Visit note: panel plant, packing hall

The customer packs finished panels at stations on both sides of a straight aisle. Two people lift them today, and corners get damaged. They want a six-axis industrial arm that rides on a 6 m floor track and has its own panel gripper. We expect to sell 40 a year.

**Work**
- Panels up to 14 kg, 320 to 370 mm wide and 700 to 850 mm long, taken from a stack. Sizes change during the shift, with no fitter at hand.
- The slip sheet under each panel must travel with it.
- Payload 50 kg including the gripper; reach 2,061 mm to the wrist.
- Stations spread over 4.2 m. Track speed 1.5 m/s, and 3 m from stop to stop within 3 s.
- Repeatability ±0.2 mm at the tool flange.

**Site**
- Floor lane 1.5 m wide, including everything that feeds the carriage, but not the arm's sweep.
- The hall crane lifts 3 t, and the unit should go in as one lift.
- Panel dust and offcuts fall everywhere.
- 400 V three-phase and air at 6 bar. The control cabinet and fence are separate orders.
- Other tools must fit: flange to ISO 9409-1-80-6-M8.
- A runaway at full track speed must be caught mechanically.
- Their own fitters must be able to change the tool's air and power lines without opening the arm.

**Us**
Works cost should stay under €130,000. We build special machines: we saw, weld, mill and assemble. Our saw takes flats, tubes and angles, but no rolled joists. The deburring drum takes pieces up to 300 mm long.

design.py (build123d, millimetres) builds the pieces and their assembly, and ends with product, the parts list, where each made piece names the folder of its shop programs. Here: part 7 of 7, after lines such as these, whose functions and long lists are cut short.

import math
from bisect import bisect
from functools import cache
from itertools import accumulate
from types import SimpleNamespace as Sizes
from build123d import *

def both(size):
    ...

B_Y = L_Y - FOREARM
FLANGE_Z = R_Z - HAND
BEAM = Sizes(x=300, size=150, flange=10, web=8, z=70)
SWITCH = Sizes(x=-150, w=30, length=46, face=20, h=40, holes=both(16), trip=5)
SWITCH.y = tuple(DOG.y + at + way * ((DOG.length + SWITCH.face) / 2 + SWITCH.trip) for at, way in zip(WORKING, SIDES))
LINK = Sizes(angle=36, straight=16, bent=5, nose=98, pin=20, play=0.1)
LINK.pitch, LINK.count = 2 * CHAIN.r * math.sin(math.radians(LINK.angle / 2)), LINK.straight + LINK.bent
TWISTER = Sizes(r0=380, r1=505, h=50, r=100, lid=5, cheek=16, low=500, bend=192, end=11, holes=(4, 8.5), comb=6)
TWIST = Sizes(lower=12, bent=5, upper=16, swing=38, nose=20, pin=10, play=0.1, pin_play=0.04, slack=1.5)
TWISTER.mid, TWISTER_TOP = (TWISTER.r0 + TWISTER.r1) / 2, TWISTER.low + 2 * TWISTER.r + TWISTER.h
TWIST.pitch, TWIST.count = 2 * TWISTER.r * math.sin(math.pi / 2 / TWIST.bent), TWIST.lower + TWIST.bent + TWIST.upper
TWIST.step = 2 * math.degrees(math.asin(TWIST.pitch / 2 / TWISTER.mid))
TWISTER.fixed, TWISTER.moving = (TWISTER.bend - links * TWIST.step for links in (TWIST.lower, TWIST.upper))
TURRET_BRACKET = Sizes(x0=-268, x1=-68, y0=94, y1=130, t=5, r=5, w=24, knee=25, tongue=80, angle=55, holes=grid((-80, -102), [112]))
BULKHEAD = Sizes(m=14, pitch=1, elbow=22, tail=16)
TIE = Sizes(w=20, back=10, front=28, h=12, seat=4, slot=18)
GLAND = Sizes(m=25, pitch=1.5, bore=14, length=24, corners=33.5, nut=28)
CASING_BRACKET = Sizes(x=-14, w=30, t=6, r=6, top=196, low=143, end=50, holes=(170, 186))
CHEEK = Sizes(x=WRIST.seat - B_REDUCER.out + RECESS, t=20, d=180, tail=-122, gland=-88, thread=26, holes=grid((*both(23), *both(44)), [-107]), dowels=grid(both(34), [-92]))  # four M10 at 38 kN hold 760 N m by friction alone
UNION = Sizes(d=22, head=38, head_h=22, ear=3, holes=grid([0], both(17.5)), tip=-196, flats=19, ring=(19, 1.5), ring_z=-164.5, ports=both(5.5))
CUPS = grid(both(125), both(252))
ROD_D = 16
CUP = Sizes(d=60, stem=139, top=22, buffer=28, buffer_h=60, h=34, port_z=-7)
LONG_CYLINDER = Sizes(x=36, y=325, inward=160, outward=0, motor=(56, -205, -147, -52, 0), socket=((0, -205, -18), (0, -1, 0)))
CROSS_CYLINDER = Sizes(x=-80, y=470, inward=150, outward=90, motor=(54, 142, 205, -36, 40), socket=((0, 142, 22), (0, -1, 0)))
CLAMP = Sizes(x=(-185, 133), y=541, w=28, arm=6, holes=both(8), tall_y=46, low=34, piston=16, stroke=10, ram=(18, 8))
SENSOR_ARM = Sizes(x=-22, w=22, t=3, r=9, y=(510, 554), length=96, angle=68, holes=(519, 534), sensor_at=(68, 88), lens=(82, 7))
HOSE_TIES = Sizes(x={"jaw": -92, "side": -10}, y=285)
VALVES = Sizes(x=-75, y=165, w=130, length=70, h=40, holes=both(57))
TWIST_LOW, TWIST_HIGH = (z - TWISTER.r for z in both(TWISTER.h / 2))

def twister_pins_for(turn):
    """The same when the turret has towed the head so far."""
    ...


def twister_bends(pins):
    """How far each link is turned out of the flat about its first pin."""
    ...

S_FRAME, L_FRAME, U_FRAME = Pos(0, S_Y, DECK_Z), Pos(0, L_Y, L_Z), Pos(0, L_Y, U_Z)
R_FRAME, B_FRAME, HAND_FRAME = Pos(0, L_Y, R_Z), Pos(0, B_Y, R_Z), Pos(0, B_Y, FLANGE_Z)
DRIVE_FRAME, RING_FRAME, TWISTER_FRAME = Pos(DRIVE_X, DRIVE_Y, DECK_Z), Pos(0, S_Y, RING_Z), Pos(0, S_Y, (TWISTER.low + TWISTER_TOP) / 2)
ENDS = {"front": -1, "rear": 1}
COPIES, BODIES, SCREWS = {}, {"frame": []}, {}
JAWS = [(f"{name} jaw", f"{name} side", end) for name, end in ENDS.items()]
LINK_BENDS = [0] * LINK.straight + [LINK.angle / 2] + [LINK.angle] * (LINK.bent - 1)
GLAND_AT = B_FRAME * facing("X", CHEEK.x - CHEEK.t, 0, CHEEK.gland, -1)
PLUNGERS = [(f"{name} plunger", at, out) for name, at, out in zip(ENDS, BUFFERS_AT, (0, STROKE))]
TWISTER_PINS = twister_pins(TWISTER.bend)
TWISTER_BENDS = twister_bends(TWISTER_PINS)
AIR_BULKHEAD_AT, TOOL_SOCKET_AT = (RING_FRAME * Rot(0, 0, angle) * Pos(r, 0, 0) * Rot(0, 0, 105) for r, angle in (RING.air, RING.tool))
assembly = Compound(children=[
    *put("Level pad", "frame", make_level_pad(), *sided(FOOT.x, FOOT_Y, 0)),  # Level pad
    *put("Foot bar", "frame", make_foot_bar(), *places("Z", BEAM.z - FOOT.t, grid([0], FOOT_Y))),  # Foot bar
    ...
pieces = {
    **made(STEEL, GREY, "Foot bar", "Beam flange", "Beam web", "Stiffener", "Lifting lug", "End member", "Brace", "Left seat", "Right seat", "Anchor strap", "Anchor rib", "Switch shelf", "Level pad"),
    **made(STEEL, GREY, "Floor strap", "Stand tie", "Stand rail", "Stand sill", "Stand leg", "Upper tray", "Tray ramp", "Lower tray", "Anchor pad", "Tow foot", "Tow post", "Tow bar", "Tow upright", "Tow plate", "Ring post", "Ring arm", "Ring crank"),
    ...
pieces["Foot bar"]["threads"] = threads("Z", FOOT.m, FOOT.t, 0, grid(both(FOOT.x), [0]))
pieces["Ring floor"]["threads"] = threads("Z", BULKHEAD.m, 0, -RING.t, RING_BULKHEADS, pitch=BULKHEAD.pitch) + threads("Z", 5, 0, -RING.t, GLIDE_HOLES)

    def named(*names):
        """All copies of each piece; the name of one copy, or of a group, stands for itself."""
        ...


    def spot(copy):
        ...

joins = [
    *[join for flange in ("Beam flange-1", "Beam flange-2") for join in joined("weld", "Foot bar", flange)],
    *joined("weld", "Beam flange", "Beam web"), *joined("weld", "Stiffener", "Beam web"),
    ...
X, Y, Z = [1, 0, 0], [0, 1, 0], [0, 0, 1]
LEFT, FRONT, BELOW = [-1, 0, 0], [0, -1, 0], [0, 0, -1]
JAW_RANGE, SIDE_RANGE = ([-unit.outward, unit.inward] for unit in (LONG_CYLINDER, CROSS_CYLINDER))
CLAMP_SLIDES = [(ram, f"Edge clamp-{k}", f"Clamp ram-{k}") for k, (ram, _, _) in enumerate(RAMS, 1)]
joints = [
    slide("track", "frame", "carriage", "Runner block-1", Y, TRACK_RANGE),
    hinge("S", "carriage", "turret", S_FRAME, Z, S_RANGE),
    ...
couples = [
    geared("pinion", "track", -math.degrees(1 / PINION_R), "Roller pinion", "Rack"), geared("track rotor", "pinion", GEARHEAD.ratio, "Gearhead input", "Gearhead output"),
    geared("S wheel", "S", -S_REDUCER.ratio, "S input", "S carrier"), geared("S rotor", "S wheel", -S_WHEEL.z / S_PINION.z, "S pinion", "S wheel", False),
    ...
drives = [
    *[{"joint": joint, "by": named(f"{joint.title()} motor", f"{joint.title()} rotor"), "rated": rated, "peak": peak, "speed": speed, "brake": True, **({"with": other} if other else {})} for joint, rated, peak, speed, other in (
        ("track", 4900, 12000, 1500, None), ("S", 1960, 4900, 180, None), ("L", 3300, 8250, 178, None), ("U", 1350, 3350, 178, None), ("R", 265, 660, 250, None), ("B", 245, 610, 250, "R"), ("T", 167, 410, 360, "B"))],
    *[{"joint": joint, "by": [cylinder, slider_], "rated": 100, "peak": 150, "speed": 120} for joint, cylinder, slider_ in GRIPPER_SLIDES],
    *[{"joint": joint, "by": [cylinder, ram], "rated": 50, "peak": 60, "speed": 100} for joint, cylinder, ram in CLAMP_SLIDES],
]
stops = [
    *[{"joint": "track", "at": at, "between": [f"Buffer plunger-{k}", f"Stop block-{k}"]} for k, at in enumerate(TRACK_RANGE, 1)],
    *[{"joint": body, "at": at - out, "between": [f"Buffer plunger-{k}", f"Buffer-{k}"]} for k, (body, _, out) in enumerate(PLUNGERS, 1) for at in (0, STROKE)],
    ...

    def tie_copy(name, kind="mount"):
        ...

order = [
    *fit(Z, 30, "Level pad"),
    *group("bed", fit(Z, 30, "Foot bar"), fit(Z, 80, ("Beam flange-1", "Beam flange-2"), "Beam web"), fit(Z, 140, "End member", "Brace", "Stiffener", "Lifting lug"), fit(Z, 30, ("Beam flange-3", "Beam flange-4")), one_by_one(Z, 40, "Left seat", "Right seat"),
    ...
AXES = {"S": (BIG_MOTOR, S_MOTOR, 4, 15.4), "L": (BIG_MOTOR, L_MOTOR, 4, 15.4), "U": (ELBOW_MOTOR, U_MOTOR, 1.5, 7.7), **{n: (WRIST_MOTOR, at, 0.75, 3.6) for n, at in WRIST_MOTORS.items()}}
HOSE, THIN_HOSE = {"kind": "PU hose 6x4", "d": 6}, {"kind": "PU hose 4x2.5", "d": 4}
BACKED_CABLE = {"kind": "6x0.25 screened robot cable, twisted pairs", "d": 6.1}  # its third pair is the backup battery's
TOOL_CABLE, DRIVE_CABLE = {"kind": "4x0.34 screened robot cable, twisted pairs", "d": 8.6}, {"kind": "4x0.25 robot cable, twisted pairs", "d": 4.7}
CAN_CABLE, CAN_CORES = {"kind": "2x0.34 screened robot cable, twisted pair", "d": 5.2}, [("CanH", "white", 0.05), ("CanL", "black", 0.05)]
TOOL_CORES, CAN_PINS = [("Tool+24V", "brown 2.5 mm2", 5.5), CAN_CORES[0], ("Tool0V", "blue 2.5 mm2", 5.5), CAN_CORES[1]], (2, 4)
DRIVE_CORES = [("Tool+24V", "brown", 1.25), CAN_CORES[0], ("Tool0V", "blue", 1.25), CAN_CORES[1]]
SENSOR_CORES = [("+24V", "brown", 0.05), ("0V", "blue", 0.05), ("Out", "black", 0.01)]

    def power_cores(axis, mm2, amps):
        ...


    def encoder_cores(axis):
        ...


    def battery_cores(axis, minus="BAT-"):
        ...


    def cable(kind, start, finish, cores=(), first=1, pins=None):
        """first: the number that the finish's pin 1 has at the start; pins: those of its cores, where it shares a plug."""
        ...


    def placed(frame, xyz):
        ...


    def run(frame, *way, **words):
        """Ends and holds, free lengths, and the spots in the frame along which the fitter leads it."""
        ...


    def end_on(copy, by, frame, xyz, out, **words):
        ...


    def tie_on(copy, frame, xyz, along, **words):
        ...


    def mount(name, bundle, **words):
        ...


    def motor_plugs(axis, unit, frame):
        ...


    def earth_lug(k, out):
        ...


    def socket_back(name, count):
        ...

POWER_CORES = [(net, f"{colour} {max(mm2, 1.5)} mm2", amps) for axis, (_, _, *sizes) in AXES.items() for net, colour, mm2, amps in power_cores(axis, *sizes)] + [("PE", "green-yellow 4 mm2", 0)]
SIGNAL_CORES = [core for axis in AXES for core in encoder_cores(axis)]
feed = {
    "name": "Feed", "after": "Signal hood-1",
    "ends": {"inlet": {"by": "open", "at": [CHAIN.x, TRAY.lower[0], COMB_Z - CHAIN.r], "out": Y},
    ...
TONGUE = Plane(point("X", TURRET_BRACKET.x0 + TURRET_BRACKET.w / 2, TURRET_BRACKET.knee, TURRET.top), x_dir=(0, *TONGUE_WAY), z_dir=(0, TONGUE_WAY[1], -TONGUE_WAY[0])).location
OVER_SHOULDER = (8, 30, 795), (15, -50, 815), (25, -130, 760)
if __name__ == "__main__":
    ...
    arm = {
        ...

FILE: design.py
        "ends": {"power": socket_back("Power", len(POWER_CORES)), "signal": socket_back("Signal", len(SIGNAL_CORES)), "backup": {"board": "Backup board-1", "ref": "J1", "after": "Board screw-1"}, "earth": earth_lug(2, Y),
                 "jackets": {"by": "strip", "at": placed(S_FRAME, (-17, 269, 50)), "along": [0.42, -0.88, -0.22], "body": "carriage"},
                 "air": end_on("Air bulkhead", "fitting", AIR_BULKHEAD_AT, (BULKHEAD.elbow, 0, BULKHEAD.elbow - 2), X), "tool": end_on("Tool socket", "M12 power 4", TOOL_SOCKET_AT, (0, 0, BULKHEAD.elbow - 2), Z, exit=placed(Rot(*TOOL_SOCKET_AT.orientation), X), after="Twister anchor screw-1"),
                 **{name: plug for axis, (unit, frame, *_) in AXES.items() for name, plug in motor_plugs(axis, unit, frame).items()},
                 **{name: end_on("Union stator", by, B_FRAME, (-UNION.head / 2, y, CHEEK.gland), LEFT, after="Cable gland-1") for name, by, y in zip(("union_air", "union"), ("fitting", "solder"), UNION.ports)}},
        "holds": {**{name: mount(name, d) for name, d in (("mast", 28), ("turret", 23), ("driver", 13), ("arm low", 24), ("arm high", 24), ("casing", 24), ("post", 14), ("forearm", 14))}, "base": mount("base", 28, after=tie_copy("base", "screw")),
                  "branch": {"at": placed(S_FRAME, (50, 222, 560)), "along": [0.1, 0.1, -1], "body": "turret"},
                  **{name: tie_on(f"Twister {name}", spot(f"Twister {name}-1") * Rot(0, 0, way * TWISTER.comb), (TWISTER.mid, 0, TWIST_LOW + 25.5), (0, -way, 0), after=f"Twister {name} screw-1") for name, way in (("anchor", -1), ("head", 1))},
                  "tongue": tie_on("Turret bracket", S_FRAME * TONGUE, (TURRET_BRACKET.tongue - 20, 0, TURRET_BRACKET.t + 12), X, after="Turret bracket screw-1"),
                  "bracket": tie_on("Casing bracket", U_FRAME, (CASING_BRACKET.x, CASING_BRACKET.end - 25, CASING_BRACKET.low + CASING_BRACKET.t + 11), Y),
                  "gland": {"by": "Cable gland-1", "at": placed(GLAND_AT, (0, 0, GLAND.length / 2)), "along": X}},
        "runs": [run(S_FRAME, "power", 135, (22, 268, 70), "base"), run(S_FRAME, "signal", 100, (-40, 288, 70), "jackets"), run(S_FRAME, "backup", 40, "jackets"), run(S_FRAME, "jackets", 64, "base"), run(S_FRAME, "power", 160, (45, 255, 70), (75, 280, 45), "earth"),
                 run(S_FRAME, "base", 990, (0, 70, 42), (0, 0, 115), (0, 0, 360), (4, 30, 540), "mast", 430, (12, 110, 810), (30, 195, 740), "branch", 185, (45, 238, 460), "turret", cover="sleeve"),
                 run(S_FRAME, "air", 100, "anchor"), run(S_FRAME, "tool", 130, "anchor", cover="shrink"),
                 run(TWISTER_FRAME, "anchor", round(TWIST.count * TWIST.pitch + 2 * TWISTER.mid * math.radians(TWISTER.comb)), *map(tuple, TWISTER_PINS[1:-1]), "head", cover="braid"),  # through the twister chain
                 run(S_FRAME, "head", 435, (315, 310, 380), (310, 245, 415), (230, 245, 435), (160, 288, 428), "driver", 585, (-60, 285, 425), (-170, 250, 390), (-245, 155, 368), (-256, 50, 368), "tongue", cover="spiral"),
                 run(S_FRAME, "branch", 270, (70, 228, 460), (120, 212, 428), (137, 170, 460), "S_power", cover="sleeve"), run(S_FRAME, "branch", 245, (60, 226, 470), (88, 212, 440), (104, 174, 475), "S_encoder"),
                 run(S_FRAME, "mast", 430, *OVER_SHOULDER, (48, -165, 665), "L_power", cover="sleeve"), run(S_FRAME, "mast", 470, *OVER_SHOULDER, (55, -185, 660), "L_encoder"),
                 run(S_FRAME, "turret", 440, (-140, 232, 400), (-240, 150, 368), (-256, 50, 368), "tongue", cover="sleeve"),
                 run(L_FRAME, "tongue", 465, (-260, 20, 0), "arm low", 555, (-240, 0, 300), (-195, 0, 355), (-210, 0, 470), (-225, 0, 570), (-285, 0, 625), "arm high", cover="sleeve"),
                 run(U_FRAME, "arm high", 675, (-300, -30, -20), (-250, -220, 90), (-170, -290, 122), "casing", 335, (-128, -150, 168), (-122, -95, 208), (-70, -52, 212), (-25, -25, 175), "bracket", cover="sleeve"),
                 run(U_FRAME, "bracket", 285, (-12, 100, 140), (-8, 125, 60), (0, 95, 5), "U_power", cover="sleeve"), run(U_FRAME, "bracket", 270, (-12, 100, 140), (-8, 125, 60), (2, 100, 25), "U_encoder"),
                 *[run(U_FRAME, "bracket", length, (-25, 110, 170), (x, 165, z), f"{axis}_{name}", **words) for axis, x, z, lengths in (("R", -55, 215, (265, 275)), ("B", 10, 235, (280, 310)), ("T", 10, 165, (255, 365)))
                   for name, length, words in zip(("power", "encoder"), lengths, ({"cover": "sleeve"}, {}))],
                 run(R_FRAME, "casing", 480, (-140, -140, -38), (-145, -95, 80), (-100, -110, 185), (-62, -180, 201), "post", 950, (-55, -380, 350), (-35, -580, 400), (-20, -740, 180), "forearm", cover="spiral"),
                 run(B_FRAME, "forearm", 505, (-50, 110, 105), (-160, 50, 70), (-225, 0, -20), (-185, 0, -84), "gland", cover="spiral"),
                 run(B_FRAME, "gland", 106, "union_air"), run(B_FRAME, "gland", 106, "union", cover="shrink")],
        "wires": [["PE", f"power.{len(POWER_CORES)}", "earth.1", "4 mm2 green-yellow flex", 0], *[[net, f"tool.{k}", f"union.{k}", f"{colour} flex 600 V", amps] for k, (net, colour, amps) in enumerate(TOOL_CORES, 1) if k not in CAN_PINS],
                  *[[net, f"power.{6 * n + k}", f"{axis}_power.{k}", f"{mm2} mm2 {colour} flex 600 V", amps] for n, (axis, (_, _, *sizes)) in enumerate(AXES.items()) for k, (net, colour, mm2, amps) in enumerate(power_cores(axis, *sizes), 1)],
                  *[[net, f"signal.{4 * n + k}", f"jackets.{6 * n + k}", f"0.25 mm2 {colour}", amps] for n, axis in enumerate(AXES) for k, (net, colour, amps) in enumerate(encoder_cores(axis), 1)],
                  *[[net, f"backup.{2 * n + k}", f"jackets.{6 * n + 4 + k}", f"0.25 mm2 {colour}", amps] for n, axis in enumerate(AXES) for k, (net, colour, amps) in enumerate(battery_cores(axis), 1)]],
        # The encoder cables lose their jackets only inside the connector box, where their cores part for the signal socket and the backup board
        "cables": [*[cable(BACKED_CABLE, "jackets", f"{axis}_encoder", encoder_cores(axis) + battery_cores(axis), 6 * n + 1) for n, axis in enumerate(AXES)],
                   cable(CAN_CABLE, "tool", "union", CAN_CORES, pins=CAN_PINS), cable(HOSE, "air", "union_air")],
    }

    def valve_port(u, v, out, by="fitting", z=7, **words):
        return end_on("Valve block", by, spot("Valve block-1"), (u, v, z), out, after="Valve screw-1", **words)

    tool_feed = {
        "name": "Tool feed",
        "ends": {**{name: end_on("Union rotor", by, B_FRAME, (x, 0, UNION.tip), BELOW) for name, by, x in zip(("union_air", "union"), ("fitting", "solder"), UNION.ports)},
                 "air": valve_port(43, -VALVES.length / 2, FRONT), "link": valve_port(58, -VALVES.length / 2, FRONT, "M12 power 4", 10)},
        "runs": [run(HAND_FRAME, "union_air", 160, (-12, 22, -52), (-28, 70, -46), "air"), run(HAND_FRAME, "union", 110, (2, 18, -48), (-12, 60, -48), "link", cover="shrink")],
        "wires": [[net, f"union.{k}", f"link.{k}", f"{colour} flex" if "mm2" in colour else f"0.34 mm2 {colour} flex", amps] for k, (net, colour, amps) in enumerate(TOOL_CORES, 1)],  # the slip ring's own leads
        "cables": [cable(HOSE, "union_air", "air")],
    }

    def gripper_hoses(k, title, end):
        """Hoses and cables from the valve terminal to one end of the gripper; its rods lead them down to the clamps."""
        face, out, side = end * VALVES.length / 2, [0, end, 0], VALVES.w / 2
        here = lambda *spots: [(x, end * y, z) for x, y, z in spots]
        across = lambda x: [(x, 70, -38), (x, -70, -38)] * (end < 0)
        cups, clamps = [CUPS.index((x, end * CUPS[1][1])) + 1 for x in both(CUPS[-1][0])], [2 * k - 1, 2 * k]
        to_jaw, to_side, to_left, to_right, to_cross = (450, 455, 390, 470, 420) if end < 0 else (110, 115, 47, 215, 78)
        ends = {"jaw_valve": valve_port(-17, face, out), "side_valve": valve_port(34, face, out), "left_vacuum": valve_port(-52, face, out), "right_vacuum": valve_port(side, end * 26, X),
                "cross_port": valve_port(-32, face, out, "M8 4", keyed="marked cross"), "long_port": valve_port(side, end * 9, X, "M8 4", keyed=f"marked {title}"),
                **{name.lower(): end_on(f"{name} cylinder-{k}", "M8 4", spot(f"{name} cylinder-{k}"), *unit.socket) for name, unit in (("Long", LONG_CYLINDER), ("Cross", CROSS_CYLINDER))},
                **{name: end_on(f"Cup stem-{n}", "fitting", spot(f"Cup stem-{n}"), (0, -ROD_D / 2, CUP.port_z), FRONT) for name, n in zip(("left_cup", "right_cup"), cups)},
                **{name: end_on(f"Edge clamp-{n}", "fitting", spot(f"Edge clamp-{n}"), (0, 16, -24), Y) for name, n in zip(("left_clamp", "right_clamp"), clamps)}}
        holds = {**{f"{name}_tie": mount(f"{title} {name}", 7, after=tie_copy(f"{title} {name}", "screw")) for name in HOSE_TIES.x},
                 **{name: tie_on(f"Corner rod-{n}", spot(f"Corner rod-{n}"), (0, ROD_D / 2 + 4, 110), Z) for name, n in zip(("jaw_rod", "side_rod"), clamps)}}
        ways = [("cross_port", to_cross, *across(-104), "jaw_tie"), ("jaw_valve", to_jaw, *across(-92), "jaw_tie", 545, *here((-120, 440, -10), (-205, 590, -20), (-237, 608, -125)), "jaw_rod"),
                ("jaw_rod", 445, *here((-240, 570, -255), (-205, 480, -235), (-100, 448, -165)), "cross"), ("jaw_rod", 195, *here((-215, 600, -300), (-188, 590, -345)), "left_clamp"),
                ("side_valve", to_side, *across(-41), "side_tie", 530, *here((10, 440, -10), (110, 590, -40), (133, 608, -125)), "side_rod"), ("side_rod", 185, *here((133, 602, -300), (133, 592, -342)), "right_clamp"),
                ("left_vacuum", to_left, *across(-128), "left_cup"),
                ("right_vacuum", to_right, *[(25, 120, -40), *across(24)] * (end < 0), *here((60, 160, -22), (115, 190, -35)), "right_cup"),
                ("long_port", 275, (38 + 6 * end, 135, -46), (20 + 8 * end, 70, -44), (30, 20 * end, -66), "long")]
        hoses = [("jaw_valve", "left_clamp"), ("side_valve", "right_clamp"), ("left_vacuum", "left_cup"), ("right_vacuum", "right_cup")]
        cables = [cable(THIN_HOSE, *pair) for pair in hoses] + [cable(DRIVE_CABLE, f"{name}_port", name, DRIVE_CORES) for name in ("long", "cross")]
        if end < 0:
            ends |= {"input": valve_port(22, face, out, "M8 3"), "sensor": end_on("Panel sensor", "lead", spot("Panel sensor-1"), (SENSOR_ARM.sensor_at[0], 22, -7), Y)}
            ways += [("input", 425, *across(-44), "side_tie"), ("side_rod", 215, *here((100, 590, -260), (45, 580, -205)), "sensor")]
            cables += [cable({"kind": "3x0.14 robot cable", "d": 3.5}, "input", "sensor", SENSOR_CORES)]
        return {"name": f"Gripper {title}", "ends": ends, "holds": holds, "runs": [run(HAND_FRAME, *way) for way in ways], "cables": cables}

    def switch_lead(k):
        """It goes down to the floor, and on under the beam."""
        frame = spot(f"Limit switch-{k}")
        return {"name": f"Limit switch {k}", "after": "Switch screw-1",
                "ends": {"switch": end_on(f"Limit switch-{k}", "lead", frame, (SWITCH.w / 2, 0, TIE.h + 2.2), X), "out": {"by": "open", "at": [-BEAM.x, frame.position.Y, 10], "out": X}},
                "holds": {"tie": mount(f"switch {k}", 4.4)}, "runs": [run(frame, "switch", 44, "tie", 525, (110, 0, -25), (105, 0, -170), (30, 0, -243), "out")], "cables": [cable({"kind": "3x0.25 cable", "d": 4.4}, "out", "switch", SENSOR_CORES)]}

    bed_earth = {"name": "Bed earth", "after": "Earth screw-1", "ends": {"lug": earth_lug(1, X), "out": {"by": "open", "at": [-BEAM.x, spot("Earth screw-1").position.Y, 10], "out": X}}, "holds": {"tie": mount("earth", 4.8)},
                 "runs": [run(spot("Earth screw-1"), "lug", 95, "tie", 520, (150, 0, -25), (145, 0, -170), (70, 0, -243), "out")], "wires": [["PE", "out.1", "lug.1", "6 mm2 green-yellow flex", 0]]}
    harnesses = [bed_earth, feed, arm, tool_feed, *[gripper_hoses(k, *pair) for k, pair in enumerate(ENDS.items(), 1)], switch_lead(1), switch_lead(2)]

    def travelling(start, end, seconds, **turns):
        """The carriage runs two pitches for each link that rolls through the chain's bend, while other axes turn; start and end count half pitches. The twister's bend goes half as far as S."""
        steps, count = [], end - start
        for n in range(start + 1, end + 1):
            rolled, axes = (n + 2) / 4, {axis: round(turn * (n - start) / count, 2) for axis, turn in turns.items()}
            chain = {f"link {k + 1}": LINK.angle * max(0, min(k - LINK.straight + rolled, LINK.count - k - rolled + 1, 1)) - bend for k, bend in enumerate(LINK_BENDS)}
            twister = {f"twister {k + 1}": round(now - bend, 3) + 0 for k, (now, bend) in enumerate(zip(twister_bends(twister_pins_for(axes["S"])), TWISTER_BENDS))}
            steps.append({"move": {"track": n * LINK.pitch / 2, **axes, **chain, **twister}, "seconds": round(seconds / count, 2), "steady": True})
        return steps

    def jaws(along, across):
        return {name: at for pair in JAWS for name, at in zip(pair, (along, across))}

    def clamps(opening):
        return {name: opening for name, _, _ in CLAMP_SLIDES}

    flows = [{"of": "air", "bar": 6, "in": placed(AIR_BULKHEAD_AT, (0, 0, 2 - BULKHEAD.tail)), "out": placed(AIR_BULKHEAD_AT, (BULKHEAD.elbow - 2, 0, BULKHEAD.elbow - 2)), "bore": 4},
             {"of": "air", "bar": 0.8, "in": placed(spot("Suction cup-1"), (0, 0, -12)), "out": placed(spot("Cup stem-1"), (0, 2 - ROD_D / 2, CUP.port_z)), "bore": 2.5}]
    product = {
        "name": "Six-axis panel-handling robot on a floor track",
        "yearly": 40,
        "pieces": pieces,
        "bodies": BODIES,
        "joins": joins,
        "joints": joints,
        "stops": stops,
        "loops": [{"between": [f"twister {TWIST.count}", "turret"], "at": list((TWISTER_FRAME * Pos(TWISTER_PINS[-2])).position), "axis": list(TWISTER_PINS[-2].normalized())}],
        "couples": couples,
        "followers": [{"joint": "rocker", "between": ["Stop rocker-1", "Turret-1"], "pushed": True},
                      *[{"joint": body, "between": [f"Buffer plunger-{k}", f"Stop block-{k}"], "toward": 1} for k, (body, _, _) in enumerate(PLUNGERS, 1)]],
        "drives": drives,
        "tools": [{"on": "Tool flange-1", "at": [0, B_Y, FLANGE_Z], "payload_kg": 50}],
        "order": order,
        "harnesses": harnesses,
        "show": [
            *travelling(0, 2, 0.6, S=0),
            {"move": {"L": 30, "U": 10, "B": -40, **clamps(CLAMP.stroke), **jaws(0, SIDE_RANGE[0])}, "seconds": 1.2},
            {"move": jaws(60, -30), "seconds": 0.7},
            {"move": clamps(0), "seconds": 0.2},
            {"move": {"L": 0, "U": -10, "B": 10}, "seconds": 1},
            *travelling(2, 34, 2.3, S=90, T=90, R=20),
            {"move": {"L": 35, "U": 5, "B": -40, "R": 0}, "seconds": 1.2},
            {"move": clamps(CLAMP.stroke), "seconds": 0.2},
            {"move": jaws(0, SIDE_RANGE[0]), "seconds": 0.7},
        ],
        "stands": False,
        "mounted": named("Level pad", "Anchor strap", "Floor strap"),  # the site's anchors hold the straps, and the bed's weight the pads
        "spec": {"grams": 2600000, "volts": 400, "flows": flows},
    }
